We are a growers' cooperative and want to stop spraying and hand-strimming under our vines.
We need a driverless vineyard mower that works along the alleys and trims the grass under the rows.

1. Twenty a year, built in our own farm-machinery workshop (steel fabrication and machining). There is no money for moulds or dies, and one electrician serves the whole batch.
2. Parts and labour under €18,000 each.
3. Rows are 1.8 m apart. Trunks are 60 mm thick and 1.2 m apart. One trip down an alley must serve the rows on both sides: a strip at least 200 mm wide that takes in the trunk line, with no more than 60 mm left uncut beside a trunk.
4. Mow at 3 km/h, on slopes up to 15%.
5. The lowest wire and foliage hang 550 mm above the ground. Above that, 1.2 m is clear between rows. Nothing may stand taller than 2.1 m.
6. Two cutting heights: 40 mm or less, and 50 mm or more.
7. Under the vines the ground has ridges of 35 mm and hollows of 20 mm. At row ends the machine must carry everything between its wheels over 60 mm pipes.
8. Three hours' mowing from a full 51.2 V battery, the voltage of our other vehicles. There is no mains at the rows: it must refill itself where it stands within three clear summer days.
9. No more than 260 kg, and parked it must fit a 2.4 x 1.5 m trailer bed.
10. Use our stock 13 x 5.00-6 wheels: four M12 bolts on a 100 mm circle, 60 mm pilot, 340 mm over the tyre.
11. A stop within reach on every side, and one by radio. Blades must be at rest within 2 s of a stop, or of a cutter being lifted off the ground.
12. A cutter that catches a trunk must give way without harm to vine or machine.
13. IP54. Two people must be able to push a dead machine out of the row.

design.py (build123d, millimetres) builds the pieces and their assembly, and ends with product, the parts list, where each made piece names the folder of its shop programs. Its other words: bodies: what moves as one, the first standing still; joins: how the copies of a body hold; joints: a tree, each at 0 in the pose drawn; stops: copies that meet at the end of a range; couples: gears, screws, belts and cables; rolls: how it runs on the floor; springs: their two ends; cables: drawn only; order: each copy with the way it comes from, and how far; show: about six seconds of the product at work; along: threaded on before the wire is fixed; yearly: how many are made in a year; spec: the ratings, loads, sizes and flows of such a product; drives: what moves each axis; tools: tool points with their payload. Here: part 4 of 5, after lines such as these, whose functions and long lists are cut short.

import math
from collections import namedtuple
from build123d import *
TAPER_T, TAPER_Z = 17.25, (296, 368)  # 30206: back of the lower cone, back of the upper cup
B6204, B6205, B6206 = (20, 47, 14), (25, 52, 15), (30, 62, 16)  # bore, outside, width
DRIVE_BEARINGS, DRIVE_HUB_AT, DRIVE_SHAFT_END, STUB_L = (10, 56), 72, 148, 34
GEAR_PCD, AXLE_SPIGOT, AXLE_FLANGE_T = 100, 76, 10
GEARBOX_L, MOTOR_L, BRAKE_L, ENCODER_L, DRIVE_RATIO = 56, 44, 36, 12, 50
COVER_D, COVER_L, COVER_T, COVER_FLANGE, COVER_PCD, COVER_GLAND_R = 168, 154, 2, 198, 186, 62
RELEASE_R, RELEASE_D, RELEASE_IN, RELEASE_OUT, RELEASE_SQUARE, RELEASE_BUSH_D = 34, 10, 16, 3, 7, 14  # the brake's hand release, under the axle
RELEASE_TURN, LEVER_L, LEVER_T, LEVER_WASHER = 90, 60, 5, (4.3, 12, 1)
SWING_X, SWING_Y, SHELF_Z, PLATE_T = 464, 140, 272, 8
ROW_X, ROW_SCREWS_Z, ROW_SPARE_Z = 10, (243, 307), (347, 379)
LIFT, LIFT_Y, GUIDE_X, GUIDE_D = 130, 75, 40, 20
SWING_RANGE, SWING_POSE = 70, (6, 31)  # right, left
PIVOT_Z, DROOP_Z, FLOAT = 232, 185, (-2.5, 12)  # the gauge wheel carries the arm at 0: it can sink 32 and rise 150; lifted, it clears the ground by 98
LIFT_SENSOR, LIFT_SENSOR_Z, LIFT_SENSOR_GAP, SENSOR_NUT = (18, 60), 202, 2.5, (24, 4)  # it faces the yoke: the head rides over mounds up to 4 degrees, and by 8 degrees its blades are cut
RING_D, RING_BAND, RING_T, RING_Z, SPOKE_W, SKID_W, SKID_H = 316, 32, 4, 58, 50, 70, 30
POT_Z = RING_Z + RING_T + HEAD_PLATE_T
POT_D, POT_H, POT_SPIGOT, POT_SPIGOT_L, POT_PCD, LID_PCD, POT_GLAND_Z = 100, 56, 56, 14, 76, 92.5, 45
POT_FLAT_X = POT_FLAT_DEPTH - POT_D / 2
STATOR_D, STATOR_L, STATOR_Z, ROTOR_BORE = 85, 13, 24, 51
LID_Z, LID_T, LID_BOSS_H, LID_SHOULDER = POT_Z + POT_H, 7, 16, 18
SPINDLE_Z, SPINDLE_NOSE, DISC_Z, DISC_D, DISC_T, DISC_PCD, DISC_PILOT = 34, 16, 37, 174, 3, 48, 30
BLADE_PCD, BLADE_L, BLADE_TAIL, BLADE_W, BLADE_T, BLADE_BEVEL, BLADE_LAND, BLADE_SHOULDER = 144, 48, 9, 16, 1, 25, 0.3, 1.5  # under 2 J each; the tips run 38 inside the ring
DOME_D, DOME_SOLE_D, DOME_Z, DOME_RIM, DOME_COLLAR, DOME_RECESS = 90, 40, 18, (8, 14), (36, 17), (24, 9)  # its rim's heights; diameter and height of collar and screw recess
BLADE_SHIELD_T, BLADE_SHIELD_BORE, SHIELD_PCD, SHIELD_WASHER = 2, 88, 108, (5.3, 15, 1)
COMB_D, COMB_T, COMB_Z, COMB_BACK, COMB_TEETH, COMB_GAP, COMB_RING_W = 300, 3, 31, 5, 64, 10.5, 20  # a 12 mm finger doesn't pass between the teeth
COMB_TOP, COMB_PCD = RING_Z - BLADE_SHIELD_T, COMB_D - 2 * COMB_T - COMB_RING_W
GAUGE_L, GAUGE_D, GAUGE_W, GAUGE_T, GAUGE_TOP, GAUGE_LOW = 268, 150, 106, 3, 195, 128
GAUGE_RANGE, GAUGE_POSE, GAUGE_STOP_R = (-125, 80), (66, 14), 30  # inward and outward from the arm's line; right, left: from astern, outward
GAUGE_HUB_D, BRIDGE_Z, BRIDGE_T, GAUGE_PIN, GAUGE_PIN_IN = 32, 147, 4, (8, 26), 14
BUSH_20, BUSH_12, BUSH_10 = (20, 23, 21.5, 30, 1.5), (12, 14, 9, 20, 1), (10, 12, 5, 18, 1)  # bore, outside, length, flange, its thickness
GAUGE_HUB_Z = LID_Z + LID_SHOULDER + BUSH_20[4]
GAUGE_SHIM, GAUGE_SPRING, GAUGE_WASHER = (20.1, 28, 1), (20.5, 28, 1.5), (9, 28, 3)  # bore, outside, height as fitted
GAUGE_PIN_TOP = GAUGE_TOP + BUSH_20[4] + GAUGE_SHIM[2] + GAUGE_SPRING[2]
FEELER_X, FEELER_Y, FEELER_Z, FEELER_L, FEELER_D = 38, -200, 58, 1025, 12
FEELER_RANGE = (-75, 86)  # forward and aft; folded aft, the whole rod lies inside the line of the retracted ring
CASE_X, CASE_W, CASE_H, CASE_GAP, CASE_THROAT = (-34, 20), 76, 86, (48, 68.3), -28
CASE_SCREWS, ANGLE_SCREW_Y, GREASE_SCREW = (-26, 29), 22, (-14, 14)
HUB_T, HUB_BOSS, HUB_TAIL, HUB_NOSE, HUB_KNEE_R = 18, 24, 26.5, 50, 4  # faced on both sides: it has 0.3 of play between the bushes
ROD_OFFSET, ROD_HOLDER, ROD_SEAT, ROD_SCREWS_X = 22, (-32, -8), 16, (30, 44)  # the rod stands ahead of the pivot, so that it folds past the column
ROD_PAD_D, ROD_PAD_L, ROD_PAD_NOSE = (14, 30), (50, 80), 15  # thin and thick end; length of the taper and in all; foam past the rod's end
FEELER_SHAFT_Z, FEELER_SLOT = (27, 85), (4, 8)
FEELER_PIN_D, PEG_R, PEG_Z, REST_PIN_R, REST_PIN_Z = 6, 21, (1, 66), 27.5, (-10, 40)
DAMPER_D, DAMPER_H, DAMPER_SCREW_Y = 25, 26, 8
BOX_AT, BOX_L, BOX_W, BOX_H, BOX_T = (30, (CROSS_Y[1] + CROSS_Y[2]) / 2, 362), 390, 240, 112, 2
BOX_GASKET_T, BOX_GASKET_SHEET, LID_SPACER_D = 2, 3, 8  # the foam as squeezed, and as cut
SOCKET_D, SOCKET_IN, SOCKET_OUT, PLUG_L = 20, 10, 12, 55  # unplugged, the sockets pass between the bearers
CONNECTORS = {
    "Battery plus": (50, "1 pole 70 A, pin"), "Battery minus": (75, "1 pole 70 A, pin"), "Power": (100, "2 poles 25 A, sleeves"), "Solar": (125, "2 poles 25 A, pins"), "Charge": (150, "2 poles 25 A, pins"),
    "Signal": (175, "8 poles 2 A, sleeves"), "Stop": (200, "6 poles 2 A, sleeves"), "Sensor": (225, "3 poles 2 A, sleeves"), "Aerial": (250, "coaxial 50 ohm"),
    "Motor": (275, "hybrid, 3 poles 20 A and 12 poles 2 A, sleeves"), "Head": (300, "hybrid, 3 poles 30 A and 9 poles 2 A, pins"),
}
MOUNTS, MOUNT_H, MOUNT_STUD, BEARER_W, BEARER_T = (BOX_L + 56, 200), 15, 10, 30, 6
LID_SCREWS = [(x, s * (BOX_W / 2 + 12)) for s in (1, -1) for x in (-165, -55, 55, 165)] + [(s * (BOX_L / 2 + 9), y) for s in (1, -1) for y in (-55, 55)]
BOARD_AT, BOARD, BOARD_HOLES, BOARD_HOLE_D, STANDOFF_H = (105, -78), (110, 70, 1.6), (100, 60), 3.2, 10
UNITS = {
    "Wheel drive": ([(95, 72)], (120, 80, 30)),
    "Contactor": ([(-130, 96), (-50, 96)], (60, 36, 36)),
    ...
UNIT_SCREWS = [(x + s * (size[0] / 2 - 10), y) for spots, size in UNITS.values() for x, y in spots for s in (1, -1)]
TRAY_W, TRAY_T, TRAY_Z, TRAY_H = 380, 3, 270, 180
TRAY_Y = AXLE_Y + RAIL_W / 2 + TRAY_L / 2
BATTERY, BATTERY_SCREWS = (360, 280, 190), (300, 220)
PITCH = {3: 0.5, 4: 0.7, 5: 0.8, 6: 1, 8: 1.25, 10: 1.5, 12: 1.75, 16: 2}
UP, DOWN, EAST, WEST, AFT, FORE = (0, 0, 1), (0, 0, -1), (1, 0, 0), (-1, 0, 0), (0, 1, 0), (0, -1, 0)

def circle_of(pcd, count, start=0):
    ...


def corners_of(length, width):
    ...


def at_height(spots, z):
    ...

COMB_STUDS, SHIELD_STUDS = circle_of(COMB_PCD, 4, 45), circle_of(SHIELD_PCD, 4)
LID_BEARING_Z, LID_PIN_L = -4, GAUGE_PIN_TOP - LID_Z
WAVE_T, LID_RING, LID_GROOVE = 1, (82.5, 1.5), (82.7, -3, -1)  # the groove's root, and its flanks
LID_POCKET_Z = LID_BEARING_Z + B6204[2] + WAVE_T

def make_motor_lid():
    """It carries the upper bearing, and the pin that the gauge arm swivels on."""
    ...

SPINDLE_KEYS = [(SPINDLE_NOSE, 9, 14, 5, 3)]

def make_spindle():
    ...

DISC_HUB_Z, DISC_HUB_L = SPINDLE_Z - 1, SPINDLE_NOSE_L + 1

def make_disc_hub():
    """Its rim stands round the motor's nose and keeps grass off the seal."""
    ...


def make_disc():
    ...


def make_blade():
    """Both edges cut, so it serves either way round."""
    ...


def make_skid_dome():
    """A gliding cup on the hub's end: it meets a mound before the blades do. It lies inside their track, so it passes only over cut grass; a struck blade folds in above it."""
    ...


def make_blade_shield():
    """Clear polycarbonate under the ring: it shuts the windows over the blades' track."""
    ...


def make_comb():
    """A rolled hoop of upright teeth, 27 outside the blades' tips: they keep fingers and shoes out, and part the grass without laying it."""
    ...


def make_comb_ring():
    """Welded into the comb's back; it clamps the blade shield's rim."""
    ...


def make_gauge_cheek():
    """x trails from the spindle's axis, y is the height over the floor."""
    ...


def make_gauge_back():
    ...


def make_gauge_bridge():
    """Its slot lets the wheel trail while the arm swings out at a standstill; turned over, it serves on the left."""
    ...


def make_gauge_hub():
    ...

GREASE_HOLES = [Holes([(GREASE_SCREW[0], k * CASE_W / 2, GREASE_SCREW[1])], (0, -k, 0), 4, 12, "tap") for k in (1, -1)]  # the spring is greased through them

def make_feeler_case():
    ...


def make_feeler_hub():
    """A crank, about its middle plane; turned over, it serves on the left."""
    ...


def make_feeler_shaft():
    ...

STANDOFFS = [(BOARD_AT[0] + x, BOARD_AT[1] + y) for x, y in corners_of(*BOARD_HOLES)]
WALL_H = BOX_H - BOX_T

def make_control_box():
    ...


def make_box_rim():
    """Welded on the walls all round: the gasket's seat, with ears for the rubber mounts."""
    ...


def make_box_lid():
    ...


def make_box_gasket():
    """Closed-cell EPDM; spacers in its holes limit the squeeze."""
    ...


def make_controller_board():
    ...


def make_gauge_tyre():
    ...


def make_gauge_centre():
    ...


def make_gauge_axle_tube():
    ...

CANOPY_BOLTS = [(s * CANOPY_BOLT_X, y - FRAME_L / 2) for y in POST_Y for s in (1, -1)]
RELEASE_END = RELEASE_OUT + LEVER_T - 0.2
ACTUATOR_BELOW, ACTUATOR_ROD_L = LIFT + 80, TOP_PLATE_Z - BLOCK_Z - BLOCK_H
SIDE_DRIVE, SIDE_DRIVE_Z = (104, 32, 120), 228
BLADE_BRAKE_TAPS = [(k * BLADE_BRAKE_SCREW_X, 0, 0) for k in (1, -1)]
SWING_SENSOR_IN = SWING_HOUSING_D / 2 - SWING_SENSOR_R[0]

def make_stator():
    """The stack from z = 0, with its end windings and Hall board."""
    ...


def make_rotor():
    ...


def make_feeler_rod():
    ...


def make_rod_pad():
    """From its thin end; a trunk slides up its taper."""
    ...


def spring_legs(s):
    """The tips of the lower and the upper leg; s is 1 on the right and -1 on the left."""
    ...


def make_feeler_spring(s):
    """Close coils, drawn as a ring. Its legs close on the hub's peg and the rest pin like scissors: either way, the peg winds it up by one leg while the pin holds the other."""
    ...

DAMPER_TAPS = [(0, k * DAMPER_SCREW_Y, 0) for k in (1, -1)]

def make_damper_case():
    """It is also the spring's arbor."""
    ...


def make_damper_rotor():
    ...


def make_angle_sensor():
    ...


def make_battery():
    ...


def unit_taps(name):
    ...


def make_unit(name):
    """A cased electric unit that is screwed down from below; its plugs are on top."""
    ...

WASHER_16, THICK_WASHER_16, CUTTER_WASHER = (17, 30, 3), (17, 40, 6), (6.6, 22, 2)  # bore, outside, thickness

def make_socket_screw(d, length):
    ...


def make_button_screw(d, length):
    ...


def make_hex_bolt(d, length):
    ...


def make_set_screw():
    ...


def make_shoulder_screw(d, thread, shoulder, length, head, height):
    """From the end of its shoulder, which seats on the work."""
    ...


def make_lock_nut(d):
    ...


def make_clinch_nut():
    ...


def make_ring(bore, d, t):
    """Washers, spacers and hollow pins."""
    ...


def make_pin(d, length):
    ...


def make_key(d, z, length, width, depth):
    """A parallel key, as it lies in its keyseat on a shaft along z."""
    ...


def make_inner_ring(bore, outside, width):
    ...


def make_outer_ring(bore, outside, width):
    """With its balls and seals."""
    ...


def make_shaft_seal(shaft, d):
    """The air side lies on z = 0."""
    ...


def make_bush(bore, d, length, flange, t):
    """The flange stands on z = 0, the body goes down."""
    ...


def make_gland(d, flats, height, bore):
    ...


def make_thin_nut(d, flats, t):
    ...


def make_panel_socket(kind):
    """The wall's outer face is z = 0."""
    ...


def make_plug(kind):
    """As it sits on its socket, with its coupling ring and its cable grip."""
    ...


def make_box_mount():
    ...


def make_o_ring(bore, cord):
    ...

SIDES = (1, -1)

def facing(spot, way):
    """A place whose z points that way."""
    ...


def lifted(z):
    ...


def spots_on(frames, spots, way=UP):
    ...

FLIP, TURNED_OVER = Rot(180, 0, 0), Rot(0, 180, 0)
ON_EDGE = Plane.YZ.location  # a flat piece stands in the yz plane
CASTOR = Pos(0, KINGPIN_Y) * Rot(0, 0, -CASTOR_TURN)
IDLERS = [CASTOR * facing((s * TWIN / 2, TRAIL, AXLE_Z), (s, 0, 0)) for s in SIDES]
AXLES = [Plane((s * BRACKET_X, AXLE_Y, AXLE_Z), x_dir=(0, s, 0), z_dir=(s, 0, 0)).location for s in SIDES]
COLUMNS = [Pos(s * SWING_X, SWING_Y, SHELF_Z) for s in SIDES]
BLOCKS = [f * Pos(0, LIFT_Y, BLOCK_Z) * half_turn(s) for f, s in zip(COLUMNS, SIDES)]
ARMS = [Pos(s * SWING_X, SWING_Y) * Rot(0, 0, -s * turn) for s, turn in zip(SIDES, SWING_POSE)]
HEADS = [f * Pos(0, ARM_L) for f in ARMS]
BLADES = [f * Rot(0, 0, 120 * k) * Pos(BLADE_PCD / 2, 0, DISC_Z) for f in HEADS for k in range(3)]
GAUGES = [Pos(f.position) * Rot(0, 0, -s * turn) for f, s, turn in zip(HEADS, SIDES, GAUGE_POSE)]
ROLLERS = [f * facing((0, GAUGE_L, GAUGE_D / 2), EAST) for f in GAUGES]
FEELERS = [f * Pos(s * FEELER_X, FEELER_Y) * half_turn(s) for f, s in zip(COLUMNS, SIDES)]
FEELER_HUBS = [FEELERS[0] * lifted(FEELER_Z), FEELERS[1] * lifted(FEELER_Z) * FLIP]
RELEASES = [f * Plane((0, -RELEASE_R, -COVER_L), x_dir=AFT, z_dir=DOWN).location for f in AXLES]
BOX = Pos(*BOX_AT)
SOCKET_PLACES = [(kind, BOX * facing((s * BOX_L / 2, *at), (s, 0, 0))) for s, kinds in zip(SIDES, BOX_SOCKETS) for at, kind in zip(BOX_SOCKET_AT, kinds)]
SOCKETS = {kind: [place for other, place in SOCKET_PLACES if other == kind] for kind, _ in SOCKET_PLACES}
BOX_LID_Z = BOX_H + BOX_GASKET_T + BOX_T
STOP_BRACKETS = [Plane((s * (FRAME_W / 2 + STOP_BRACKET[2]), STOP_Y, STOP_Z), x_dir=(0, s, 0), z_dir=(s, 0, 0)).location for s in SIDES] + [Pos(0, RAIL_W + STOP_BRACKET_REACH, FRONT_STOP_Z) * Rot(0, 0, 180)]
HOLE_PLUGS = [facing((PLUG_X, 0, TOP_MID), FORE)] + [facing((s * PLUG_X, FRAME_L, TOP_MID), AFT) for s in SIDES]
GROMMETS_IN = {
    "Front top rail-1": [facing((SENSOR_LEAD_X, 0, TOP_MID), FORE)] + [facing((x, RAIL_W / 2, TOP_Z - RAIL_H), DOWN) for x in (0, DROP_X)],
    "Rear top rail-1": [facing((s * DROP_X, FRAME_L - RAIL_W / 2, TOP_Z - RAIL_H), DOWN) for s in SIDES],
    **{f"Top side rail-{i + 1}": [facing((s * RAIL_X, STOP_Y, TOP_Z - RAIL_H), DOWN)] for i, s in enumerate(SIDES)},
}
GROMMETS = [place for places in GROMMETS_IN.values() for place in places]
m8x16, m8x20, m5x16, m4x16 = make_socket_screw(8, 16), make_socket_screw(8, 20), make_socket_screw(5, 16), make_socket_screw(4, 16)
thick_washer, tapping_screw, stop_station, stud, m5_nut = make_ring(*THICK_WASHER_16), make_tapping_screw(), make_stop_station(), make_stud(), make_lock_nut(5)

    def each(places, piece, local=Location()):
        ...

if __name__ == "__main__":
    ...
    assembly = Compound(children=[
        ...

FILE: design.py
        *each(HEADS, make_gland(12, 15, 22, 7.2), facing((POT_FLAT_X, 0, POT_Z + POT_GLAND_Z), WEST)),  # Pot gland
        *each(HEADS, make_stator(), lifted(POT_Z + STATOR_Z)),  # Blade motor stator
        *each(HEADS, make_rotor(), lifted(POT_Z + STATOR_Z)),  # Blade motor rotor
        *each(HEADS, make_spindle(), lifted(SPINDLE_Z)),  # Spindle
        *each(spots_on(HEADS, [(0, 0, POT_Z), (0, 0, LID_Z + LID_BEARING_Z)]), make_inner_ring(*B6204)),  # Spindle bearing inner
        *each(spots_on(HEADS, [(0, 0, POT_Z), (0, 0, LID_Z + LID_BEARING_Z)]), make_outer_ring(*B6204)),  # Spindle bearing outer
        *each(HEADS, make_shaft_seal(20, 35), lifted(POT_Z - POT_SPIGOT_L)),  # Spindle seal
        *each(HEADS, make_motor_lid(), lifted(LID_Z)),  # Motor lid
        *each(HEADS, make_o_ring(*LID_RING), lifted(LID_Z + sum(LID_GROOVE[1:]) / 2)),  # Lid seal
        *each(HEADS, make_ring(40, 46, WAVE_T), lifted(LID_Z + LID_POCKET_Z - WAVE_T)),  # Wave washer
        *each(spots_on(HEADS, at_height(circle_of(LID_PCD, 4, 45), LID_Z + LID_T)), m4x16),  # Lid screw
        *each(HEADS, make_pin(*GAUGE_PIN), Pos(0, GAUGE_STOP_R, LID_Z + LID_BOSS_H - GAUGE_PIN_IN)),  # Gauge stop pin

        *each(HEADS, make_key(*SPINDLE_KEYS[0]), lifted(SPINDLE_Z + SPINDLE_KEYS[0][1])),  # Spindle key
        *each(HEADS, make_disc_hub(), lifted(DISC_HUB_Z)),  # Disc hub
        *each(HEADS, make_disc(), lifted(DISC_Z)),  # Disc
        *each(spots_on(HEADS, at_height(circle_of(DISC_PCD, 3, 60), DISC_Z), DOWN), make_button_screw(6, 12)),  # Disc screw
        *each(BLADES, make_blade(), lifted(-BLADE_SHOULDER)),  # Blade
        *each(BLADES, make_shoulder_screw(6, 11, 8, BLADE_SHOULDER, 13, 3.1), FLIP),  # Blade screw
        *each(BLADES, make_lock_nut(6), lifted(DISC_T)),  # Blade nut
        *each(HEADS, make_ring(*CUTTER_WASHER), lifted(DOME_Z + DOME_RECESS[1]) * FLIP),  # Cutter washer
        *each(HEADS, make_hex_bolt(6, 20), lifted(DOME_Z + DOME_RECESS[1] - CUTTER_WASHER[2]) * FLIP),  # Cutter screw
        *each(HEADS, make_skid_dome(), lifted(DOME_Z)),  # Skid dome
        *each(HEADS, make_blade_shield(), lifted(COMB_TOP)),  # Blade shield
        *each(spots_on(HEADS, at_height(SHIELD_STUDS, RING_Z + RING_T), DOWN), stud),  # Shield stud
        *each(spots_on(HEADS, at_height(SHIELD_STUDS, COMB_TOP), DOWN), make_ring(*SHIELD_WASHER)),  # Shield washer
        *each(spots_on(HEADS, at_height(SHIELD_STUDS, COMB_TOP - SHIELD_WASHER[2]), DOWN), m5_nut),  # Shield nut
        *each(HEADS, make_comb(), lifted(COMB_Z)),  # Comb
        *each(HEADS, make_comb_ring(), lifted(COMB_TOP - COMB_T)),  # Comb ring
        *each(spots_on(HEADS, at_height(COMB_STUDS, RING_Z + RING_T), DOWN), stud),  # Comb stud
        *each(spots_on(HEADS, at_height(COMB_STUDS, COMB_TOP - COMB_T), DOWN), m5_nut),  # Comb nut
        # Gauge arms
        *each([f * Pos(x, 0) for f in GAUGES for x in (GAUGE_W / 2, -GAUGE_W / 2 - GAUGE_T)], make_gauge_cheek(), ON_EDGE),  # Gauge cheek
        *each(GAUGES, make_gauge_back()),  # Gauge back
        *each([GAUGES[0] * lifted(BRIDGE_Z), GAUGES[1] * lifted(BRIDGE_Z + BRIDGE_T) * TURNED_OVER], make_gauge_bridge()),  # Gauge bridge
        *each(GAUGES, make_gauge_hub(), lifted(GAUGE_HUB_Z)),  # Gauge hub
        *each([f * facing((0, 0, z), way) for f in GAUGES for z, way in ((GAUGE_TOP, UP), (GAUGE_HUB_Z, DOWN))], make_bush(*BUSH_20)),  # Gauge bush
        *each(HEADS, make_ring(*GAUGE_SHIM), lifted(GAUGE_TOP + BUSH_20[4])),  # Gauge shim
        *each(HEADS, make_ring(*GAUGE_SPRING), lifted(GAUGE_PIN_TOP - GAUGE_SPRING[2])),  # Gauge spring washer
        *each(HEADS, make_ring(*GAUGE_WASHER), lifted(GAUGE_PIN_TOP)),  # Gauge washer
        *each(HEADS, make_button_screw(8, 16), lifted(GAUGE_PIN_TOP + GAUGE_WASHER[2])),  # Gauge screw
        *each(ROLLERS, make_gauge_tyre()),  # Gauge tyre
        *each(ROLLERS, make_gauge_centre()),  # Gauge wheel
        *each(ROLLERS, make_gauge_axle_tube()),  # Gauge axle tube
        *each(ROLLERS, make_hex_bolt(10, 130), lifted(GAUGE_W / 2 + GAUGE_T)),  # Gauge bolt
        *each(ROLLERS, make_lock_nut(10), lifted(-GAUGE_W / 2 - GAUGE_T) * FLIP),  # Gauge nut
        # Feelers
        *each(FEELERS, make_feeler_case()),  # Feeler case
        *each(spots_on(FEELERS, [(CASE_SCREWS[0], k * CASE_SCREWS[1], -PLATE_T) for k in SIDES], DOWN), make_socket_screw(6, 20)),  # Feeler case screw
        *each([f * facing((0, 0, z), way) for f in FEELERS for z, way in zip(CASE_GAP, (UP, DOWN))], make_bush(*BUSH_12)),  # Feeler bush
        *each([f * facing(h.spots[0], -Vector(h.along)) for f in FEELERS for h in GREASE_HOLES], make_button_screw(4, 6)),  # Grease screw
        *each(FEELERS, make_pin(FEELER_PIN_D, REST_PIN_Z[1] - REST_PIN_Z[0]), Pos(-REST_PIN_R, 0, REST_PIN_Z[0])),  # Rest pin
        *each(FEELERS, make_pin(FEELER_PIN_D, PEG_Z[1] - PEG_Z[0]), Pos(-PEG_R, 0, PEG_Z[0])),  # Feeler peg
        *each(FEELERS, make_damper_case()),  # Damper case
        *each(FEELERS, make_damper_rotor()),  # Damper rotor
        *each(spots_on(FEELERS, [(0, k * DAMPER_SCREW_Y, -PLATE_T) for k in SIDES], DOWN), make_button_screw(4, 16)),  # Damper screw
        *each(FEELER_HUBS, make_feeler_hub()),  # Feeler hub
        *each(FEELERS, make_feeler_shaft(), lifted(FEELER_SHAFT_Z[0])),  # Feeler shaft
        *each(FEELERS, make_ring(2.4, 4, HUB_BOSS), facing((0, -HUB_BOSS / 2, FEELER_Z), AFT)),  # Feeler cross pin
        *each(FEELERS, make_pin(6, 3), lifted(FEELER_SHAFT_Z[1] - 3)),  # Feeler magnet
        FEELERS[0] * make_feeler_spring(1),  # Right feeler spring-1
        FEELERS[1] * make_feeler_spring(-1),  # Left feeler spring-1
        *each(FEELER_HUBS, make_feeler_rod(), facing((ROD_SEAT, -ROD_OFFSET, 0), EAST)),  # Feeler rod
        *each(FEELER_HUBS, make_rod_pad(), facing((FEELER_L - ROD_PAD_L[1], -ROD_OFFSET, 0), EAST)),  # Rod pad
        *each(spots_on(FEELER_HUBS, [(x, ROD_HOLDER[1], 0) for x in ROD_SCREWS_X], AFT), make_set_screw()),  # Rod set screw
        *each(FEELERS, make_angle_sensor(), lifted(CASE_H)),  # Angle sensor
        *each(spots_on(FEELERS, [(0, k * ANGLE_SCREW_Y, CASE_H + 5) for k in SIDES]), m4x16),  # Angle sensor screw
        # Control box and battery
        BOX * make_control_box(),  # Control box-1
        BOX * lifted(WALL_H) * make_box_rim(),  # Box rim-1
        BOX * lifted(BOX_H + (BOX_GASKET_T - BOX_GASKET_SHEET) / 2) * make_box_gasket(),  # Box gasket-1
        *each(spots_on([BOX], at_height(LID_SCREWS, BOX_H)), make_ring(4.3, LID_SPACER_D, BOX_GASKET_T)),  # Lid spacer
        BOX * lifted(BOX_H + BOX_GASKET_T) * make_box_lid(),  # Box lid-1
        *each(spots_on([BOX], at_height(corners_of(*MOUNTS), BOX_H - BOX_T - MOUNT_H)), make_box_mount()),  # Box mount
        *each(spots_on([BOX], at_height(corners_of(*MOUNTS), BOX_H)), make_lock_nut(6)),  # Mount nut
        *each(spots_on([BOX], at_height(LID_SCREWS, BOX_LID_Z)), make_button_screw(4, 10)),  # Box lid screw
        *each(spots_on([BOX], at_height(LID_SCREWS, BOX_H - BOX_T), DOWN), make_clinch_nut()),  # Box lid nut
        *each(SOCKETS["Battery plus"], make_panel_socket("Battery plus")),  # Battery plus socket
        *each(SOCKETS["Battery minus"], make_panel_socket("Battery minus")),  # Battery minus socket
        *each(SOCKETS["Power"], make_panel_socket("Power")),  # Power socket
        *each(SOCKETS["Solar"], make_panel_socket("Solar")),  # Solar socket
        *each(SOCKETS["Charge"], make_panel_socket("Charge")),  # Charge socket
        *each(SOCKETS["Signal"], make_panel_socket("Signal")),  # Signal socket
        *each(SOCKETS["Stop"], make_panel_socket("Stop")),  # Stop socket
        *each(SOCKETS["Sensor"], make_panel_socket("Sensor")),  # Sensor socket
        *each(SOCKETS["Aerial"], make_panel_socket("Aerial")),  # Aerial socket
        *each(SOCKETS["Motor"], make_panel_socket("Motor")),  # Motor socket
        *each(SOCKETS["Battery plus"], make_plug("Battery plus")),  # Battery plus plug
        *each(SOCKETS["Battery minus"], make_plug("Battery minus")),  # Battery minus plug
        *each(SOCKETS["Power"], make_plug("Power")),  # Power plug
        *each(SOCKETS["Solar"], make_plug("Solar")),  # Solar plug
        *each(SOCKETS["Charge"], make_plug("Charge")),  # Charge plug
        *each(SOCKETS["Signal"], make_plug("Signal")),  # Signal plug
        *each(SOCKETS["Stop"], make_plug("Stop")),  # Stop plug
        *each(SOCKETS["Sensor"], make_plug("Sensor")),  # Sensor plug
        *each(SOCKETS["Aerial"], make_plug("Aerial")),  # Aerial plug
        *each(SOCKETS["Motor"], make_plug("Motor")),  # Motor plug
        *each([place for kind, place in SOCKET_PLACES], make_thin_nut(SOCKET_D, 24, 4), lifted(-BOX_T) * FLIP),  # Socket nut
        *each(spots_on([BOX], at_height(STANDOFFS, 0)), make_ring(3, 4.2, STANDOFF_H)),  # Standoff
        BOX * Pos(*BOARD_AT, STANDOFF_H) * make_controller_board(),  # Controller board-1
        *each(spots_on([BOX], at_height(STANDOFFS, STANDOFF_H + BOARD[2])), make_button_screw(3, 8)),  # Board screw
        *each(spots_on([BOX], at_height(UNITS["Wheel drive"][0], BOX_T)), make_unit("Wheel drive")),  # Wheel drive
        *each(spots_on([BOX], at_height(UNITS["Contactor"][0], BOX_T)), make_unit("Contactor")),  # Contactor
        *each(spots_on([BOX], at_height(UNITS["Precharge relay"][0], BOX_T)), make_unit("Precharge relay")),  # Precharge relay
        *each(spots_on([BOX], at_height(UNITS["Fuse block"][0], BOX_T)), make_unit("Fuse block")),  # Fuse block
        *each(spots_on([BOX], at_height(UNITS["Solar charger"][0], BOX_T)), make_unit("Solar charger")),  # Solar charger
        *each(spots_on([BOX], at_height(UNITS["Safety relay"][0], BOX_T)), make_unit("Safety relay")),  # Safety relay
        *each(spots_on([BOX], at_height(UNITS["Tilt switch"][0], BOX_T)), make_unit("Tilt switch")),  # Tilt switch
        *each(spots_on([BOX], at_height(UNITS["Converter"][0], BOX_T)), make_unit("Converter")),  # Converter
        *each(spots_on([BOX], at_height(UNITS["Navigation computer"][0], BOX_T)), make_unit("Navigation computer")),  # Navigation computer
        *each(spots_on([BOX], at_height(UNIT_SCREWS, 0), DOWN), make_button_screw(4, 10)),  # Unit screw
        Pos(0, TRAY_Y, TRAY_Z + TRAY_T) * make_battery(),  # Battery-1
        *each(spots_on([Pos(0, TRAY_Y, TRAY_Z)], at_height(corners_of(*BATTERY_SCREWS), 0), DOWN), m8x16),  # Battery screw
    ])

# ================================================================ the product
GREEN, ZINC, ALLOY = "#62dc3c paint", "zinc steel", "aluminium"
S235, S355, C45, A6061, A5052, V2A = "mild steel S235", "structural steel S355", "steel C45", "aluminium 6061-T6", "aluminium 5052-H32", "stainless steel 304"
HANDS = ("right", "left")


def made(material, finish, *names):
    return {n: {"folder": n.lower().replace(" ", "_"), "material": material, "finish": finish} for n in names}


def standard(what, *names):
    """Zinc-plated fasteners. Every screw that has no lock nut goes in with medium threadlocker, which also seals those in the box's floor."""
    return {n: {"bought": what, "finish": ZINC} for n in names}


def bought(what, material, finish, grams, *threads):
    return {"bought": what, "material": material, "finish": finish, "grams": grams, **({"threads": [t for group in threads for t in group]} if threads else {})}


def thread(d, spots, way, length, male=False, pitch=None):
    return [{"male": male, "d": d, "pitch": pitch or PITCH[d], "from": list(p), "to": list(Vector(p) + Vector(way) * length)} for p in spots]


def coding(kind):
    return "{1}, coding key at {0} degrees".format(*CONNECTORS[kind])


def shell_of(kind):
    return "red plastic" if kind == "Battery plus" else "black plastic"


def of(i, *names):
    """The copies on side i; (name, n) where a side has n of them."""
    pairs = [n if isinstance(n, tuple) else (n, 1) for n in names]
    return [f"{name}-{i * n + k + 1}" for name, n in pairs for k in range(n)]


def every(name, count):
    return [f"{name}-{k + 1}" for k in range(count)]


def point(frame, spot=(0, 0, 0)):
    return [round(v, 3) for v in (frame * Pos(*spot)).position]


def heading(frame, way=UP):
    return [round(v, 6) for v in ((frame * Pos(*way)).position - frame.position).normalized()]


ORIGIN = [(0, 0, 0)]
WHEEL = "pneumatic wheel 13 x 5.00-6, chevron tread, steel rim 4 x 100, 200 kg"
MODULE = "framed solar module 32 V 300 W, 1600 x 980 x 45"
WHEEL_MOTOR = "brushless motor 48 V 500 W 3000 rpm with planetary gearbox 50:1, 4 N m spring brake with latching hand release and release switch, and 1024-line encoder, IP67"
SWING_MOTOR = "brushless motor 48 V 150 W 3000 rpm with planetary gearbox 200:1 and absolute encoder, IP67"
BLADE_MOTOR = "frameless torque motor 85 x 13, bore 51, 48 V, 1.4 N m, Hall sensors"
ACTUATOR = "electric linear actuator 24 V, 1000 N, 10 mm/s, stroke 130, in line, flange mount, end switches and Hall feedback, self-locking, IP66"
ROLLER = "rubber wheel 150 x 44 with ball bearings and axle tube 106"
RANGE_SENSOR, STOP_STATION = "ultrasonic range sensor 24 V, IP67, with bezel", "emergency stop station, 40 mm head, twist release, 2 NC, IP67"
RESET_STATION, DAMPER = "push button station, flush blue head, 1 NO, IP67", "rotary damper 25 x 26, both ways, 180 degrees, 0.5 N m at 20 rpm, sealed"
PLUG_THREAD, SOCKET_THREAD = thread(SOCKET_D, [(0, 0, 4)], UP, SOCKET_OUT - 4, False, 1.5), thread(SOCKET_D, [(0, 0, SOCKET_OUT)], DOWN, SOCKET_OUT - 3, True, 1.5)
GLAND_16 = bought("IP68 nylon cable gland with seal and dome nut, M16 x 1.5, for 4 to 10 mm", "PA6", "light grey plastic", 7, thread(16, ORIGIN, DOWN, 8, True, 1.5))
GLAND_NUT = bought("lock nut M16 x 1.5, nylon", "PA6", "light grey plastic", 1.3, thread(16, ORIGIN, UP, 5, False, 1.5))
BUSHING_20 = bought("flanged plain bush 20 x 23 x 21.5, flange 30, acetal with PTFE", "acetal (POM)", "dark grey plastic", 4.7)
SEAL_40 = bought("rotary shaft seal 40 x 62 x 7, type AS, nbr", "rubber NBR", "black rubber", 27)
UNIT_NAMES = {
    "Wheel drive": ("two-channel brushless motor driver 48 V 2 x 30 A, CAN, encoder inputs", 450),
    "Contactor": ("DC contactor 48 V 100 A, 24 V coil with suppressor, mirror contact", 190),
    "Precharge relay": ("precharge relay 48 V with 22 ohm 50 W resistor, 24 V coil, and a second contact that closes after 0.5 s", 90),
    "Fuse block": ("fuse block 58 V with minus bar and two feeds: 40 A and 2 x 20 A on one, 5 A on the other", 180),
    "Solar charger": ("step-up solar charge controller 300 W, 32 V to 58 V", 350),
    "Safety relay": ("configurable two-channel safety relay 24 V, 12 inputs, five safety outputs, monitored reset and feedback loop", 190),
    "Tilt switch": ("two-channel safety tilt switch 24 V, opens at 25 degrees in any direction", 50),
    "Converter": ("isolated DC-DC converter 48 V to 24 V, 100 W", 300),
    "Navigation computer": ("navigation computer 24 V 10 W with RTK receiver, inertial unit and modem, CAN, watchdog contact", 260),
}

PIECES = {
    **made(S235, GREEN, "Right lower rail", "Left lower rail", "Lower end rail", "Top side rail", "Front top rail", "Rear top rail", "Cross member", "Upright", "Post stub", "Post spigot",
           "Nose floor", "Nose wall", "Nose top", "Drive bracket", "Gusset", "Lift pad", "Box bearer", "Battery tray", "Post", "Canopy bar", "Sensor bracket", "Castor collar", "Leg cheek", "Leg spine",
           "Right column", "Left column", "Shelf", "Column top", "Column cover", "Swing arm", "Head plate", "Gauge cheek", "Gauge back", "Gauge bridge", "Gauge hub",
           "Slot shield", "Stop bracket", "Arm bulkhead", "Rear post", "Post guide"),
    **made(S355, GREEN, "Castor housing", "Kingpin", "Castor axle", "Swing stop"),
    **made(S355, ZINC, "Mast foot", "Mast"),
    **made(S235, ZINC, "Idler spacer", "Axle spacer", "Disc", "Release lever"),
    **made(S355, "black paint", "Comb", "Comb ring"),
    **made("PC", "clear", "Blade shield"),
    **made(C45, ZINC, "Idler hub", "Drive hub", "Wheel shaft", "Swing shaft", "Spindle", "Disc hub"),
    **made(V2A, "stainless steel", "Guide bar", "Feeler shaft"),
    **made(A6061, ALLOY, "Axle housing", "Lift block", "Swing housing", "Yoke", "Swing spacer", "Motor lid", "Feeler case", "Feeler hub", "Skid dome"),
    **made(A6061, GREEN, "Motor pot"),
    **made("aluminium 3003-H14", GREEN, "Motor cover"),
    **made(A5052, ALLOY, "Guard ring"),
    **made(A5052, "white paint", "Control box", "Box rim", "Box lid"),
    **made("rubber EPDM", "black rubber", "Cover gasket"),
    **made("foam", "black rubber", "Box gasket"),
    **made("alloy steel 42CrMo4", "blackened steel", "Blade"),
    **made("FR4", "green", "Controller board"),
    **made(S235, GREEN, "Drive pad"),
    **standard("ISO4762 M8x16", "Module screw", "Castor screw", "Battery screw"),
    **standard("ISO4762 M8x20", "Lift block screw", "Guide bar screw", "Lift rod screw"),
    **standard("ISO4762 M8x30", "Gearbox screw"), **standard("ISO4762 M6x20", "Feeler case screw"),
    **standard("ISO4762 M5x16", "Swing housing screw", "Swing motor screw"), **standard("ISO4762 M5x10", "Motor cover screw"),
    **standard("ISO4762 M4x16", "Actuator screw", "Lid screw", "Angle sensor screw", "Blade brake screw"),
    **standard("ISO7380 M3x8", "Board screw"), **standard("ISO7380 M4x10", "Unit screw", "Box lid screw", "Lever screw", "Stop bracket screw"), **standard("ISO7380 M4x12", "Column cover screw"),
    **standard("ISO7380 M5x10", "Side drive screw"), **standard("ISO7380 M5x20", "Pot screw"), **standard("ISO7380 M6x12", "Mast screw", "Disc screw"), **standard("ISO7380 M8x16", "Gauge screw"),
    **standard("ISO4017 M6x20", "Cutter screw"), **standard("ISO4017 M8x55", "Post bolt"), **standard("ISO4017 M10x130", "Gauge bolt"), **standard("ISO4017 M12x16", "Wheel bolt"),
    **standard("CLINCH M4", "Box lid nut"), **standard("ISO7040 M6", "Blade nut", "Mount nut"), **standard("ISO7040 M10", "Gauge nut"),
    **standard("ISO7040 M16", "Idler nut", "Hub nut", "Yoke nut"), **standard("ISO7089 M16", "Idler washer"),
    **standard("STUD M5x18", "Comb stud", "Shield stud"), **standard("ISO7040 M5", "Comb nut", "Shield nut"), **standard("ISO7040 M8", "Post nut"), **standard("ISO7380 M4x16", "Damper screw"),
    **standard("TAPPING 4.2x13", "Bracket screw", "Stop screw", "Loom clamp screw"), **standard("ISO4026 M5x8", "Rod set screw"), **standard("STANDOFF M3x10", "Standoff"),
    **standard("ISO7380 M3x10", "Sensor screw"), **standard("ISO10511 M3", "Sensor nut"), **standard("ISO7380 M4x6", "Clip screw", "Grease screw"),
    "Feeler magnet": {"bought": "MAGNET 6x3"},  # magnetised across its diameter
    "Lid seal": {"bought": "ORING 82.5x1.5"},
    **dict.fromkeys(("Idler bearing inner", "Idler bearing outer", "Spindle bearing inner", "Spindle bearing outer"), {"bought": "BEARING 6204"}),  # sealed on both sides
    **dict.fromkeys(("Swing bearing inner", "Swing bearing outer"), {"bought": "BEARING 6205"}),  # sealed on both sides
    # The pins go in with retaining compound against the wet.
    "Gauge stop pin": bought("parallel pin ISO 8734 C 8 m6 x 26, hardened stainless", "stainless steel 420", "ground steel", 10),
    "Rest pin": bought("parallel pin ISO 8734 C 6 m6 x 50, hardened stainless", "stainless steel 420", "ground steel", 11),
    "Feeler peg": bought("parallel pin ISO 8734 C 6 m6 x 65, hardened stainless", "stainless steel 420", "ground steel", 14),
    "Wave washer": bought("wave spring washer for a 47 mm bearing, 46 x 40, 3 free, 100 N at 1", "spring steel", "blackened steel", 2),  # drawn as a ring of its fitted height
    "Gauge spring washer": bought("wave spring washer 28 x 20.5, 3 free, 350 N at 1.5", "stainless spring steel 301", "stainless steel", 1.5),  # drawn as a ring of its fitted height
    "Gauge shim": bought("shim ring DIN 988 20 x 28 x 1", "stainless steel", "stainless steel", 2.4),
    "Axle bearing inner": bought("ball bearing 6206-2RS, 30 x 62 x 16", "bearing steel 100Cr6", "ground steel", 58),
    "Axle bearing outer": bought("ball bearing 6206-2RS, 30 x 62 x 16", "bearing steel 100Cr6", "ground steel", 142),
    "Kingpin bearing cup": bought("taper roller bearing 30206, 30 x 62 x 17.25", "bearing steel 100Cr6", "ground steel", 76),
    "Kingpin bearing cone": bought("taper roller bearing 30206, 30 x 62 x 17.25", "bearing steel 100Cr6", "ground steel", 154),
    "Kingpin nut": bought("self-locking shaft nut KM6, M30 x 1.5", "steel", ZINC, 43, thread(30, ORIGIN, UP, 7, False, 1.5)),
    "Post sleeve": bought("spacer sleeve 8.4 x 12 x 40", "steel", ZINC, 18),
    "Kingpin seal": SEAL_40, "Axle seal": SEAL_40, "Spindle seal": bought("rotary shaft seal 20 x 35 x 7, type AS, nbr", "rubber NBR", "black rubber", 9),
    "Grease nipple": bought("grease nipple DIN 71412 A M6", "steel", ZINC, 3, thread(6, ORIGIN, DOWN, 5.5, True)),
    "Gauge washer": bought("extra large washer ISO 7094 9 x 28 x 3", "stainless steel", "stainless steel", 13), "Cutter washer": bought("extra large washer ISO 7094 6.6 x 22 x 2", "steel", ZINC, 5.4),
    "Lever washer": bought("large washer ISO 7093 4.3 x 12 x 1", "steel", ZINC, 0.8), "Shield washer": bought("large washer ISO 7093 5.3 x 15 x 1", "steel", ZINC, 1.2),
    **dict.fromkeys(("Hub washer", "Yoke washer"), bought("thick washer DIN 7349 M16, 17 x 40 x 6", "steel", ZINC, 48)),
    "Wheel key": bought("parallel key DIN 6885 A 8 x 7 x 25", C45, "steel", 10), "Yoke key": bought("parallel key DIN 6885 A 8 x 7 x 32", C45, "steel", 13),
    "Clutch key": bought("parallel key DIN 6885 A 6 x 6 x 20", C45, "steel", 5), "Spindle key": bought("parallel key DIN 6885 A 5 x 5 x 14", C45, "steel", 2.5),
    "Swing circlip": bought("external circlip DIN 471 25 x 1.2", "spring steel", "blackened steel", 2),
    "Feeler cross pin": bought("spring pin ISO 8752 4 x 24", "stainless spring steel 301", "stainless steel", 1.5),
    "Pivot screw": bought("shoulder screw 10 x 6, M8", "stainless steel", "stainless steel", 18, thread(8, ORIGIN, DOWN, 13, True)),
    "Blade screw": bought("shoulder screw 8 x 1.5, M6", "hardened steel", ZINC, 6, thread(6, ORIGIN, DOWN, 11, True)),
    "Guide bush": BUSHING_20, "Gauge bush": BUSHING_20,
    "Feeler bush": bought("flanged plain bush 12 x 14 x 9, flange 20, plastic", "PA6", "dark grey plastic", 0.8),
    "Pivot bush": bought("flanged plain bush 10 x 12 x 5, flange 18, plastic", "PA6", "dark grey plastic", 0.5),
    "Cover gland": GLAND_16, "Column gland": GLAND_16, "Cover gland nut": GLAND_NUT, "Column gland nut": GLAND_NUT,
    **{f"{kind} socket": bought(f"circular panel socket M20 x 1.5 with seal, {coding(kind)}, IP67", "PA6", shell_of(kind), 14, SOCKET_THREAD, thread(SOCKET_D, ORIGIN, DOWN, SOCKET_IN, True, 1.5)) for kind in SOCKETS},
    **{f"{kind} plug": bought(f"circular cable plug M20 x 1.5 with cable grip, mate of {coding(kind)}, IP67", "PA6", shell_of(kind), 22, PLUG_THREAD) for kind in CONNECTORS},
    "Head socket": bought(f"circular cable socket M20 x 1.5 with cable grip, {coding('Head')}, IP67", "PA6", "black plastic", 22, SOCKET_THREAD),
    "Socket nut": bought("lock nut M20 x 1.5, nylon", "PA6", "black plastic", 1, thread(SOCKET_D, ORIGIN, UP, 4, False, 1.5)),
    "Loom clamp": bought("double saddle clamp, two windows 16 x 9", "PA6", "white plastic", 3),
    "Pot gland": bought("IP68 nylon cable gland with seal, vent membrane and dome nut, M12 x 1.5, for 3 to 7 mm", "PA6", "light grey plastic", 4, thread(12, ORIGIN, DOWN, 8, True, 1.5)),
    **dict.fromkeys(("Grommet", "Sensor grommet"), bought("rubber grommet 12 x 9 x 2", "rubber EPDM", "light grey rubber", 0.7)),
    "Canopy bush": bought("slit push-in rubber cable bush 25 x 10 x 6", "rubber EPDM", "black rubber", 4),
    "Mast bush": bought("push-in rubber cable bush 8 x 5 x 6", "rubber EPDM", "black rubber", 0.4), "Arm grommet": bought("rubber grommet 8 x 5 x 4", "rubber EPDM", "black rubber", 0.6),
    "Release seal": bought("push-in rubber sealing bush for a 10 mm shaft, 14 x 9.3 x 4", "rubber NBR", "black rubber", 1),
    "Post plug": bought("slit ribbed insert for tube 40 x 40 x 2, with a 10 mm cable hole", "TPE", "black plastic", 9),  # ribs and slit are left off
    "Cable clip": bought("rubber-lined P-clip 20 mm, 12 wide", "stainless steel", "black rubber", 10),
    "Hole plug": bought("blind rubber grommet 20 x 2", "rubber EPDM", "black rubber", 1.5),
    "Stop sleeve": bought("polyurethane buffer tube 32 x 20 x 74, 90 Shore A", "TPU", "black rubber", 44),
    "Lid spacer": bought("spacer ring 4.3 x 8 x 2, stainless", "stainless steel", "stainless steel", 0.6),
    "Box mount": bought("rubber buffer mount 20 x 15, two M6 studs", "rubber NR", "black rubber", 20, thread(6, ORIGIN, DOWN, MOUNT_STUD, True), thread(6, [(0, 0, MOUNT_H)], UP, MOUNT_STUD, True)),
    "Tyre": bought(WHEEL, "rubber NR", "black rubber", 2000), "Rim": bought(WHEEL, "steel", "black paint", 1500),
    "Gauge tyre": bought(ROLLER, "rubber NR", "black rubber", 380), "Gauge wheel": bought(ROLLER, "PP", "grey plastic", 190), "Gauge axle tube": bought(ROLLER, "steel", ZINC, 110),
    "Module frame": bought(MODULE, "aluminium", "white paint", 2600, thread(8, at_height(CANOPY_BOLTS, 0), UP, 14)),
    "Module laminate": bought(MODULE, "glass", "#14182a paint", 14500), "Junction box": bought(MODULE, "PC", "black plastic", 300),
    "Module corner screw": bought(MODULE, "stainless steel", "stainless steel", 2), "Module coupler": bought(MODULE, "PC", "black plastic", 15),
    "Aerial": bought("helical GNSS and radio aerial for a 12 mm mast", "ASA", "light grey plastic", 70),
    "Gearbox case": bought(WHEEL_MOTOR, "aluminium and steel", ALLOY, 2100, thread(8, at_height(circle_of(GEAR_PCD, 4, 45), 0), DOWN, 16)),
    "Gearbox output": bought(WHEEL_MOTOR, "steel", "steel", 700), "Wheel motor stator": bought(WHEEL_MOTOR, "aluminium, steel and copper", "black paint", 1500),
    "Wheel motor rotor": bought(WHEEL_MOTOR, "steel", "steel", 700), "Wheel brake": bought(WHEEL_MOTOR, "steel", ZINC, 820), "Wheel encoder": bought(WHEEL_MOTOR, "PA6", "black plastic", 40),
    "Release cam": bought(WHEEL_MOTOR, "stainless steel", "stainless steel", 25, thread(4, [(0, 0, RELEASE_END)], DOWN, 10)),
    "Swing motor": bought(SWING_MOTOR, "aluminium and steel", "black paint", 2100), "Swing motor output": bought(SWING_MOTOR, "steel", "steel", 110),
    "Slip clutch": bought("friction torque limiter coupling 45 N m, keyed bores 20 and 14", "steel", "blackened steel", 400),
    "Swing sensor": bought("off-axis absolute Hall angle sensor 5 V, M12 x 1, IP67", "stainless steel", "stainless steel", 25, thread(12, ORIGIN, DOWN, SWING_SENSOR_IN, True, 1)),
    "Lift sensor": bought("inductive safety sensor 24 V, M18 x 1, two outputs, PL d, on aluminium on to 4.5 mm and off from 6.3 mm, IP67", "stainless steel", "stainless steel", 60,
                          thread(LIFT_SENSOR[0], ORIGIN, UP, LIFT_SENSOR[1], True, 1)),
    "Lift sensor nut": bought("thin nut M18 x 1, 24 across flats", "stainless steel", "stainless steel", 8, thread(LIFT_SENSOR[0], ORIGIN, UP, SENSOR_NUT[1], False, 1)),
    "Swing magnet": bought("ring magnet 40 x 32 x 8, bonded ferrite, magnetised across its diameter", "ferrite", "dark grey plastic", 13),
    "Blade brake": bought("potted motor brake module: three-pole normally closed relay 40 A, 24 V coil, resistors 3 x 0.5 ohm, IP67", "aluminium", "black paint", 190, thread(4, BLADE_BRAKE_TAPS, DOWN, 10)),
    "Lift actuator": bought(ACTUATOR, "aluminium and steel", ALLOY, 980), "Lift rod": bought(ACTUATOR, "stainless steel", "chrome", 240, thread(8, [(0, 0, ACTUATOR_ROD_L)], DOWN, 16)),
    "Blade motor stator": bought(BLADE_MOTOR, "laminated steel and copper", "copper", 336), "Blade motor rotor": bought(BLADE_MOTOR, "steel with neodymium magnets", "nickel", 120),
    "Side drive": bought("potted three-axis motor driver 48 V, CAN: brushless 30 A and 10 A, DC 24 V 4 A, two analogue inputs, enable inputs, through terminals, IP67", "aluminium", "black paint", 520,
                         thread(5, [(k * ROW_X, 0, z - SIDE_DRIVE_Z) for k in SIDES for z in ROW_SCREWS_Z], AFT, 10)),
    "Feeler rod": bought("pultruded glass-fibre tube 12 x 10 x 994, with bonded end plugs", "glass-fibre epoxy", "dark grey plastic", 73),
    "Rod pad": bought("tapered EVA foam tip 30 x 80, blind bore 12 x 65", "foam", "red rubber", 6),
    **{f"{hand.title()} feeler spring": bought(f"torsion spring, {hand}-hand, wire 3.5, 35 outside, 10 coils, wound 65 degrees at rest", "stainless spring steel 301", "stainless steel", 79)
       for hand in HANDS},  # 1.6 to 3.8 N m, 980 MPa at most; the coils are drawn as a ring
    "Damper case": bought(DAMPER, "zinc", ZINC, 50, thread(4, DAMPER_TAPS, UP, 10)), "Damper rotor": bought(DAMPER, "zinc", ZINC, 25),
    "Angle sensor": bought("contactless Hall angle sensor 5 V, IP67", "PA6", "grey plastic", 25),
    "Range sensor": bought(RANGE_SENSOR, "ABS", "black plastic", 35), "Range sensor bezel": bought(RANGE_SENSOR, "aluminium", ALLOY, 10),
    "Stop station": bought(STOP_STATION, "PC", "yellow plastic", 110), "Stop button": bought(STOP_STATION, "PA6", "red plastic", 14),
    "Reset station": bought(RESET_STATION, "PC", "grey plastic", 100), "Reset button": bought(RESET_STATION, "PA6", "blue plastic", 8),
    "Stop receiver": bought("radio emergency stop receiver 24 V, 2 NC, PL d, IP67, with its hand transmitter", "PC", "yellow plastic", 160),
    "Battery": bought("LiFePO4 battery 51.2 V 56 Ah, 2.9 kWh, IP67, with protection board, thermistors, 60 A fuse, isolator, and a charging socket with its own 10 A fuse ahead of the isolator", "ABS", "dark grey plastic", 24000,
                      thread(8, at_height(corners_of(*BATTERY_SCREWS), 0), UP, 18)),
    **{name: bought(what, "aluminium", "grey paint", grams, thread(4, unit_taps(name), UP, 10)) for name, (what, grams) in UNIT_NAMES.items()},
}

BODIES = {"frame": [], "castor": ["Kingpin-1", "Castor collar-1", "Kingpin nut-1", "Leg spine-1", "Castor axle-1", *every("Leg cheek", 2), *every("Kingpin bearing cone", 2), *every("Idler bearing inner", 4),
                                  *every("Idler spacer", 2), *every("Idler washer", 2), *every("Idler nut", 2)]}
JOINTS = [{"name": "castor swivel", "type": "hinge", "on": "frame", "moves": "castor", "at": point(CASTOR, (0, 0, TAPER_Z[0])), "axis": UP}]
JOINS, STOPS_MET, COUPLES, SPRINGS, DRIVES, TOOLS = [], [], [], [], [], []


def join(kind, first, *others):
    JOINS.extend([first, other, kind] for other in others)


def pair(kind, firsts, seconds):
    JOINS.extend([a, b, kind] for a, b in zip(firsts, seconds))


def hinge(name, on, moves, frame, spot, axis, **more):
    JOINTS.append({"name": name, "type": "hinge", "on": on, "moves": moves, "at": point(frame, spot), "axis": heading(frame, axis), **more})


# Steel is MIG welded: fillets, mitre butts, and plug welds at the spigots, kingpin and swing stops. The aluminium box is TIG welded.
LOWER_RAILS, TOP_ENDS, HOOP_POSTS = ("Right lower rail-1", "Left lower rail-1"), ("Front top rail-1", "Rear top rail-1"), ("Post", "Rear post")
join("weld", "Lower end rail-1", "Nose floor-1", "Nose wall-1", "Nose top-1")
join("weld", "Nose wall-1", "Nose floor-1", "Nose top-1")
join("weld", "Battery tray-1", "Cross member-3", "Lower end rail-2")
pair("weld", (*every("Top side rail", 2), TOP_ENDS[0]), every("Stop bracket", len(STOP_BRACKETS)))
join("weld", "Mast foot-1", "Mast-1")
join("glue", "Mast-1", "Aerial-1")
join("press", "Mast foot-1", "Mast bush-1")
join("press", "Canopy bar-2", *every("Canopy bush", 2))
pair("press", every("Post stub", 4)[2:], every("Post plug", 2))
join("weld", "Castor collar-1", "Kingpin-1", "Leg spine-1", *every("Leg cheek", 2))
join("weld", "Leg spine-1", *every("Leg cheek", 2))
join("weld", "Castor axle-1", *every("Leg cheek", 2))
join("press", "Castor housing-1", "Kingpin seal-1", *every("Kingpin bearing cup", 2))
join("weld", "Control box-1", "Box rim-1")
join("press", "Control box-1", *every("Standoff", 4))
join("press", "Box rim-1", *every("Box lid nut", len(LID_SCREWS)))
pair("snap", [rail for rail, places in GROMMETS_IN.items() for place in places], every("Grommet", len(GROMMETS)))
pair("snap", (TOP_ENDS[0], TOP_ENDS[1], TOP_ENDS[1]), every("Hole plug", len(HOLE_PLUGS)))
join("snap", "Sensor bracket-1", "Sensor grommet-1")

for i, (s, hand) in enumerate(zip(SIDES, HANDS)):
    n, shell, spring = i + 1, f"{hand.title()} column-1", f"{hand.title()} feeler spring-1"
    wheel, rotor, release, idler, column, yoke, arm, spindle, gauge, roller, feeler = (f"{hand} {part}" for part in (
        "wheel", "wheel rotor", "brake release", "castor wheel", "column", "yoke", "arm", "spindle", "gauge arm", "gauge wheel", "feeler"))
    BODIES |= {
        wheel: of(i, "Wheel shaft", ("Wheel key", 2), ("Axle bearing inner", 2), "Axle spacer", "Drive hub", "Hub washer", "Hub nut", "Gearbox output", "Tyre", "Rim", ("Wheel bolt", 4)),
        rotor: of(i, "Wheel motor rotor"),
        release: of(i, "Release cam", "Release lever", "Lever washer", "Lever screw"),
        idler: of(i, "Idler hub", ("Idler bearing outer", 2)) + of(i + 2, "Tyre", "Rim", ("Wheel bolt", 4)),
        column: [shell, spring] + of(i, "Shelf", "Column top", "Column cover", ("Column cover screw", 4), ("Column gland", 4), ("Column gland nut", 4), "Side drive", ("Side drive screw", 2), ("Guide bar", 2),
                             "Blade brake", ("Blade brake screw", 2), "Swing sensor", "Damper case", ("Damper screw", 2), ("Grease screw", 2),
                             ("Guide bar screw", 2), "Lift rod", "Lift rod screw", "Swing housing", ("Swing housing screw", 4), ("Swing bearing outer", 2), "Swing motor", ("Swing motor screw", 4),
                             "Swing stop", "Stop sleeve", "Feeler case", ("Feeler case screw", 2), ("Feeler bush", 2), "Rest pin", "Angle sensor", ("Angle sensor screw", 2)),
        yoke: of(i, "Swing shaft", "Swing spacer", "Swing magnet", ("Swing bearing inner", 2), "Swing circlip", "Yoke key", "Clutch key", "Slip clutch", "Swing motor output", "Yoke", "Yoke washer", "Yoke nut", ("Pivot screw", 4)),
        arm: of(i, "Swing arm", ("Pivot bush", 2), "Cable clip", "Clip screw", "Head plate", "Guard ring", "Motor pot", ("Pot screw", 4), "Pot gland", "Blade motor stator", ("Spindle bearing outer", 2), "Spindle seal", "Motor lid",
                "Lid seal", "Wave washer", ("Lid screw", 4), "Gauge stop pin", "Gauge shim", "Gauge spring washer", "Gauge washer", "Gauge screw", "Head socket", "Head plug",
                "Arm bulkhead", "Lift sensor", ("Lift sensor nut", 2), "Arm grommet", "Blade shield", ("Shield stud", 4), ("Shield washer", 4), ("Shield nut", 4), "Comb", "Comb ring", ("Comb stud", 4), ("Comb nut", 4)),
        spindle: of(i, "Spindle", "Blade motor rotor", ("Spindle bearing inner", 2), "Spindle key", "Disc hub", "Disc", ("Disc screw", 3), ("Blade screw", 3), ("Blade nut", 3), "Skid dome", "Cutter washer", "Cutter screw"),
        **{f"{hand} blade {k + 1}": [blade] for k, blade in enumerate(of(i, ("Blade", 3)))},
        gauge: of(i, ("Gauge cheek", 2), "Gauge back", "Gauge bridge", "Gauge hub", ("Gauge bush", 2), "Gauge axle tube", "Gauge bolt", "Gauge nut"),
        roller: of(i, "Gauge tyre", "Gauge wheel"),
        feeler: of(i, "Feeler hub", "Feeler peg", "Damper rotor", "Feeler shaft", "Feeler cross pin", "Feeler magnet", "Feeler rod", "Rod pad", ("Rod set screw", 2)),
    }
    lift, swing, rise, swivel = f"{hand} lift", f"{hand} swing", f"{hand} float", f"{hand} gauge swivel"
    swing_range = [-SWING_POSE[i], SWING_RANGE - SWING_POSE[i]]
    swivel_range = [end + SWING_POSE[i] - GAUGE_POSE[i] for end in GAUGE_RANGE]
    hinge(wheel, "frame", wheel, AXLES[i], (0, 0, DRIVE_BEARINGS[1]), (0, 0, s))
    hinge(rotor, "frame", rotor, AXLES[i], (0, 0, -GEARBOX_L), (0, 0, s))
    hinge(release, "frame", release, RELEASES[i], (0, 0, -COVER_T - ENCODER_L - RELEASE_IN), (0, 0, s), range=[0, RELEASE_TURN], holds_by=of(i, "Release cam", "Wheel brake"))
    hinge(idler, "castor", idler, IDLERS[i], (0, 0, 0), (0, 0, s))
    JOINTS.append({"name": lift, "type": "slide", "on": "frame", "moves": column, "at": point(BLOCKS[i]), "axis": UP, "range": [0, LIFT]})  # the actuator's end switches end it
    hinge(swing, column, yoke, COLUMNS[i], (0, 0, 0), (0, 0, -s), range=swing_range)  # the controller's range; beyond it only the clutch holds the arm
    hinge(rise, yoke, arm, ARMS[i], (0, 0, PIVOT_Z), EAST, range=FLOAT, holds_by="load", after={lift: LIFT})  # the ground carries it; it sinks into a hollow, or when the column is lifted
    hinge(spindle, arm, spindle, HEADS[i], (0, 0, POT_Z), DOWN)  # this way round the drag tightens the cutter's screw
    for k in range(3):
        hinge(f"{hand} blade {k + 1}", spindle, f"{hand} blade {k + 1}", BLADES[3 * i + k], (0, 0, -1), UP)
    hinge(swivel, arm, gauge, HEADS[i], (0, 0, BRIDGE_Z), (0, 0, -s), range=swivel_range, holds_by=[f"Gauge shim-{n}", f"Gauge bush-{2 * n - 1}"])  # 1.7 N m of friction keeps it from being flung out in the air
    hinge(roller, gauge, roller, ROLLERS[i], (0, 0, 0), UP)
    hinge(feeler, column, feeler, FEELERS[i], (0, 0, FEELER_Z), (0, 0, s), range=FEELER_RANGE)
    for joint, ends, between in ((rise, FLOAT, [f"Swing arm-{n}", f"Pivot screw-{4 * n}"]),
                                 (swivel, swivel_range, of(i, "Gauge bridge", "Gauge stop pin")),
                                 (feeler, FEELER_RANGE[:1], of(i, "Feeler hub", "Feeler case")), (feeler, FEELER_RANGE[1:], of(i, "Feeler peg", "Feeler case"))):
        STOPS_MET += [{"joint": joint, "at": end, "between": between} for end in ends]
    COUPLES.append({"follows": rotor, "drive": wheel, "ratio": DRIVE_RATIO, "between": of(i, "Wheel motor rotor", "Gearbox output"), "unit": True})
    SPRINGS.append({"copy": spring, "from": [column, point(FEELERS[i], spring_legs(s)[0])], "to": [feeler, point(FEELERS[i], spring_legs(s)[1])], "window": True})
    DRIVES += [
        {"joint": wheel, "by": of(i, "Gearbox case", "Gearbox output"), "rated": 70, "peak": 120, "speed": 360, "brake": True},  # 1.6 N m x 50 x 0.9
        {"joint": lift, "by": of(i, "Lift actuator", "Lift rod"), "rated": 1000, "peak": 1000, "speed": 10, "brake": True},  # 330 N of weight and up to 280 N of friction; no brake: its screw locks itself
        {"joint": swing, "by": of(i, "Swing motor", "Swing motor output"), "rated": 40, "peak": 45, "speed": 90},  # the gearmotor gives 60 N m, the clutch slips at 45; the swing sensor reads the shaft behind it, and a slip stops the wheels
        {"joint": spindle, "by": of(i, "Blade motor stator", "Blade motor rotor"), "rated": 1.4, "peak": 3.9, "speed": 15000},  # 2500 rpm at 51 V
    ]
    TOOLS.append({"on": f"Disc-{n}", "at": point(HEADS[i], (0, 0, DISC_Z)), "payload_kg": 0})

    join("weld", LOWER_RAILS[i], *every("Lower end rail", 2), *every("Cross member", 3), f"Upright-{n}", f"Upright-{n + 2}", f"Post stub-{n}", f"Post stub-{n + 2}", f"Lift pad-{n}", f"Drive pad-{n}")
    join("weld", f"Top side rail-{n}", *TOP_ENDS, f"Upright-{n}", f"Upright-{n + 2}", f"Post stub-{n}", f"Post stub-{n + 2}", f"Lift pad-{n}")
    join("weld", f"Slot shield-{n}", LOWER_RAILS[i], f"Top side rail-{n}")
    join("weld", f"Drive pad-{n}", "Cross member-3", *of(i, "Drive bracket", "Gusset"))
    join("weld", f"Gusset-{n}", f"Drive bracket-{n}")
    join("weld", f"Box bearer-{n}", "Cross member-2", "Cross member-3")
    for end in (0, 1):
        join("weld", f"Upright-{n + 2 * end}", f"Lower end rail-{end + 1}", TOP_ENDS[end])
        join("weld", f"Post spigot-{n + 2 * end}", f"Post stub-{n + 2 * end}")
        join("weld", f"{HOOP_POSTS[end]}-{n}", f"Canopy bar-{end + 1}")
    join("weld", f"Post guide-{n}", f"Post stub-{n + 2}")
    join("weld", shell, *of(i, "Shelf", "Column top"))
    pair("weld", of(i, "Shelf"), of(i, "Swing stop"))
    join("weld", f"Swing arm-{n}", *of(i, "Head plate", "Arm bulkhead"))
    join("weld", f"Comb-{n}", f"Comb ring-{n}")
    for cheek in of(i, ("Gauge cheek", 2)):
        join("weld", cheek, *of(i, "Gauge back", "Gauge bridge"))
    join("weld", f"Gauge hub-{n}", *of(i, "Gauge back", "Gauge bridge"))
    for seat, fitted in (("Idler hub", [("Idler bearing outer", 2)]), ("Axle housing", [("Axle bearing outer", 2), "Axle seal"]), ("Wheel shaft", [("Axle bearing inner", 2)]), ("Lift block", [("Guide bush", 4)]),
                         ("Swing housing", [("Swing bearing outer", 2)]), ("Swing arm", [("Pivot bush", 2)]), ("Motor pot", ["Spindle seal"]), ("Motor cover", ["Release seal"]),
                         ("Motor lid", ["Gauge stop pin"]), ("Spindle", [("Spindle bearing inner", 2)]), ("Gauge hub", [("Gauge bush", 2)]), ("Feeler case", [("Feeler bush", 2)]),
                         ("Shelf", ["Rest pin"]), ("Feeler hub", ["Feeler cross pin", "Feeler peg"]), ("Guard ring", [("Comb stud", 4), ("Shield stud", 4)])):
        join("press", f"{seat}-{n}", *of(i, *fitted))
    join("press", f"Motor pot-{n}", f"Spindle bearing outer-{2 * n - 1}")
    join("press", f"Swing shaft-{n}", f"Swing bearing inner-{2 * n - 1}")
    join("glue", f"Swing spacer-{n}", *of(i, "Swing shaft", "Swing magnet"))
    join("clamp", f"Cable clip-{n}", f"Head socket-{n}")
    pair("glue", of(i, "Motor pot", "Spindle", "Feeler shaft", "Swing stop", "Feeler rod"), of(i, "Blade motor stator", "Blade motor rotor", "Feeler magnet", "Stop sleeve", "Rod pad"))
    pair("snap", of(i, "Swing shaft", "Swing arm"), of(i, "Swing circlip", "Arm grommet"))


# ---------------------------------------------------------------- order of assembly
HERE = Location()


def put(copies, way=UP, travel=100, frame=HERE):
    return {"put": [copies] if isinstance(copies, str) else copies, "from": heading(frame, way), "travel": travel}


def put_along(copies, frame, *moves):
    return {"put": [copies] if isinstance(copies, str) else copies, "path": [[round(a - b, 3) for a, b in zip(point(frame, move), point(frame))] for move in moves]}


def group(name, first, *steps):
    return {"group": name, "steps": [{"put": [first] if isinstance(first, str) else first}, *steps]}
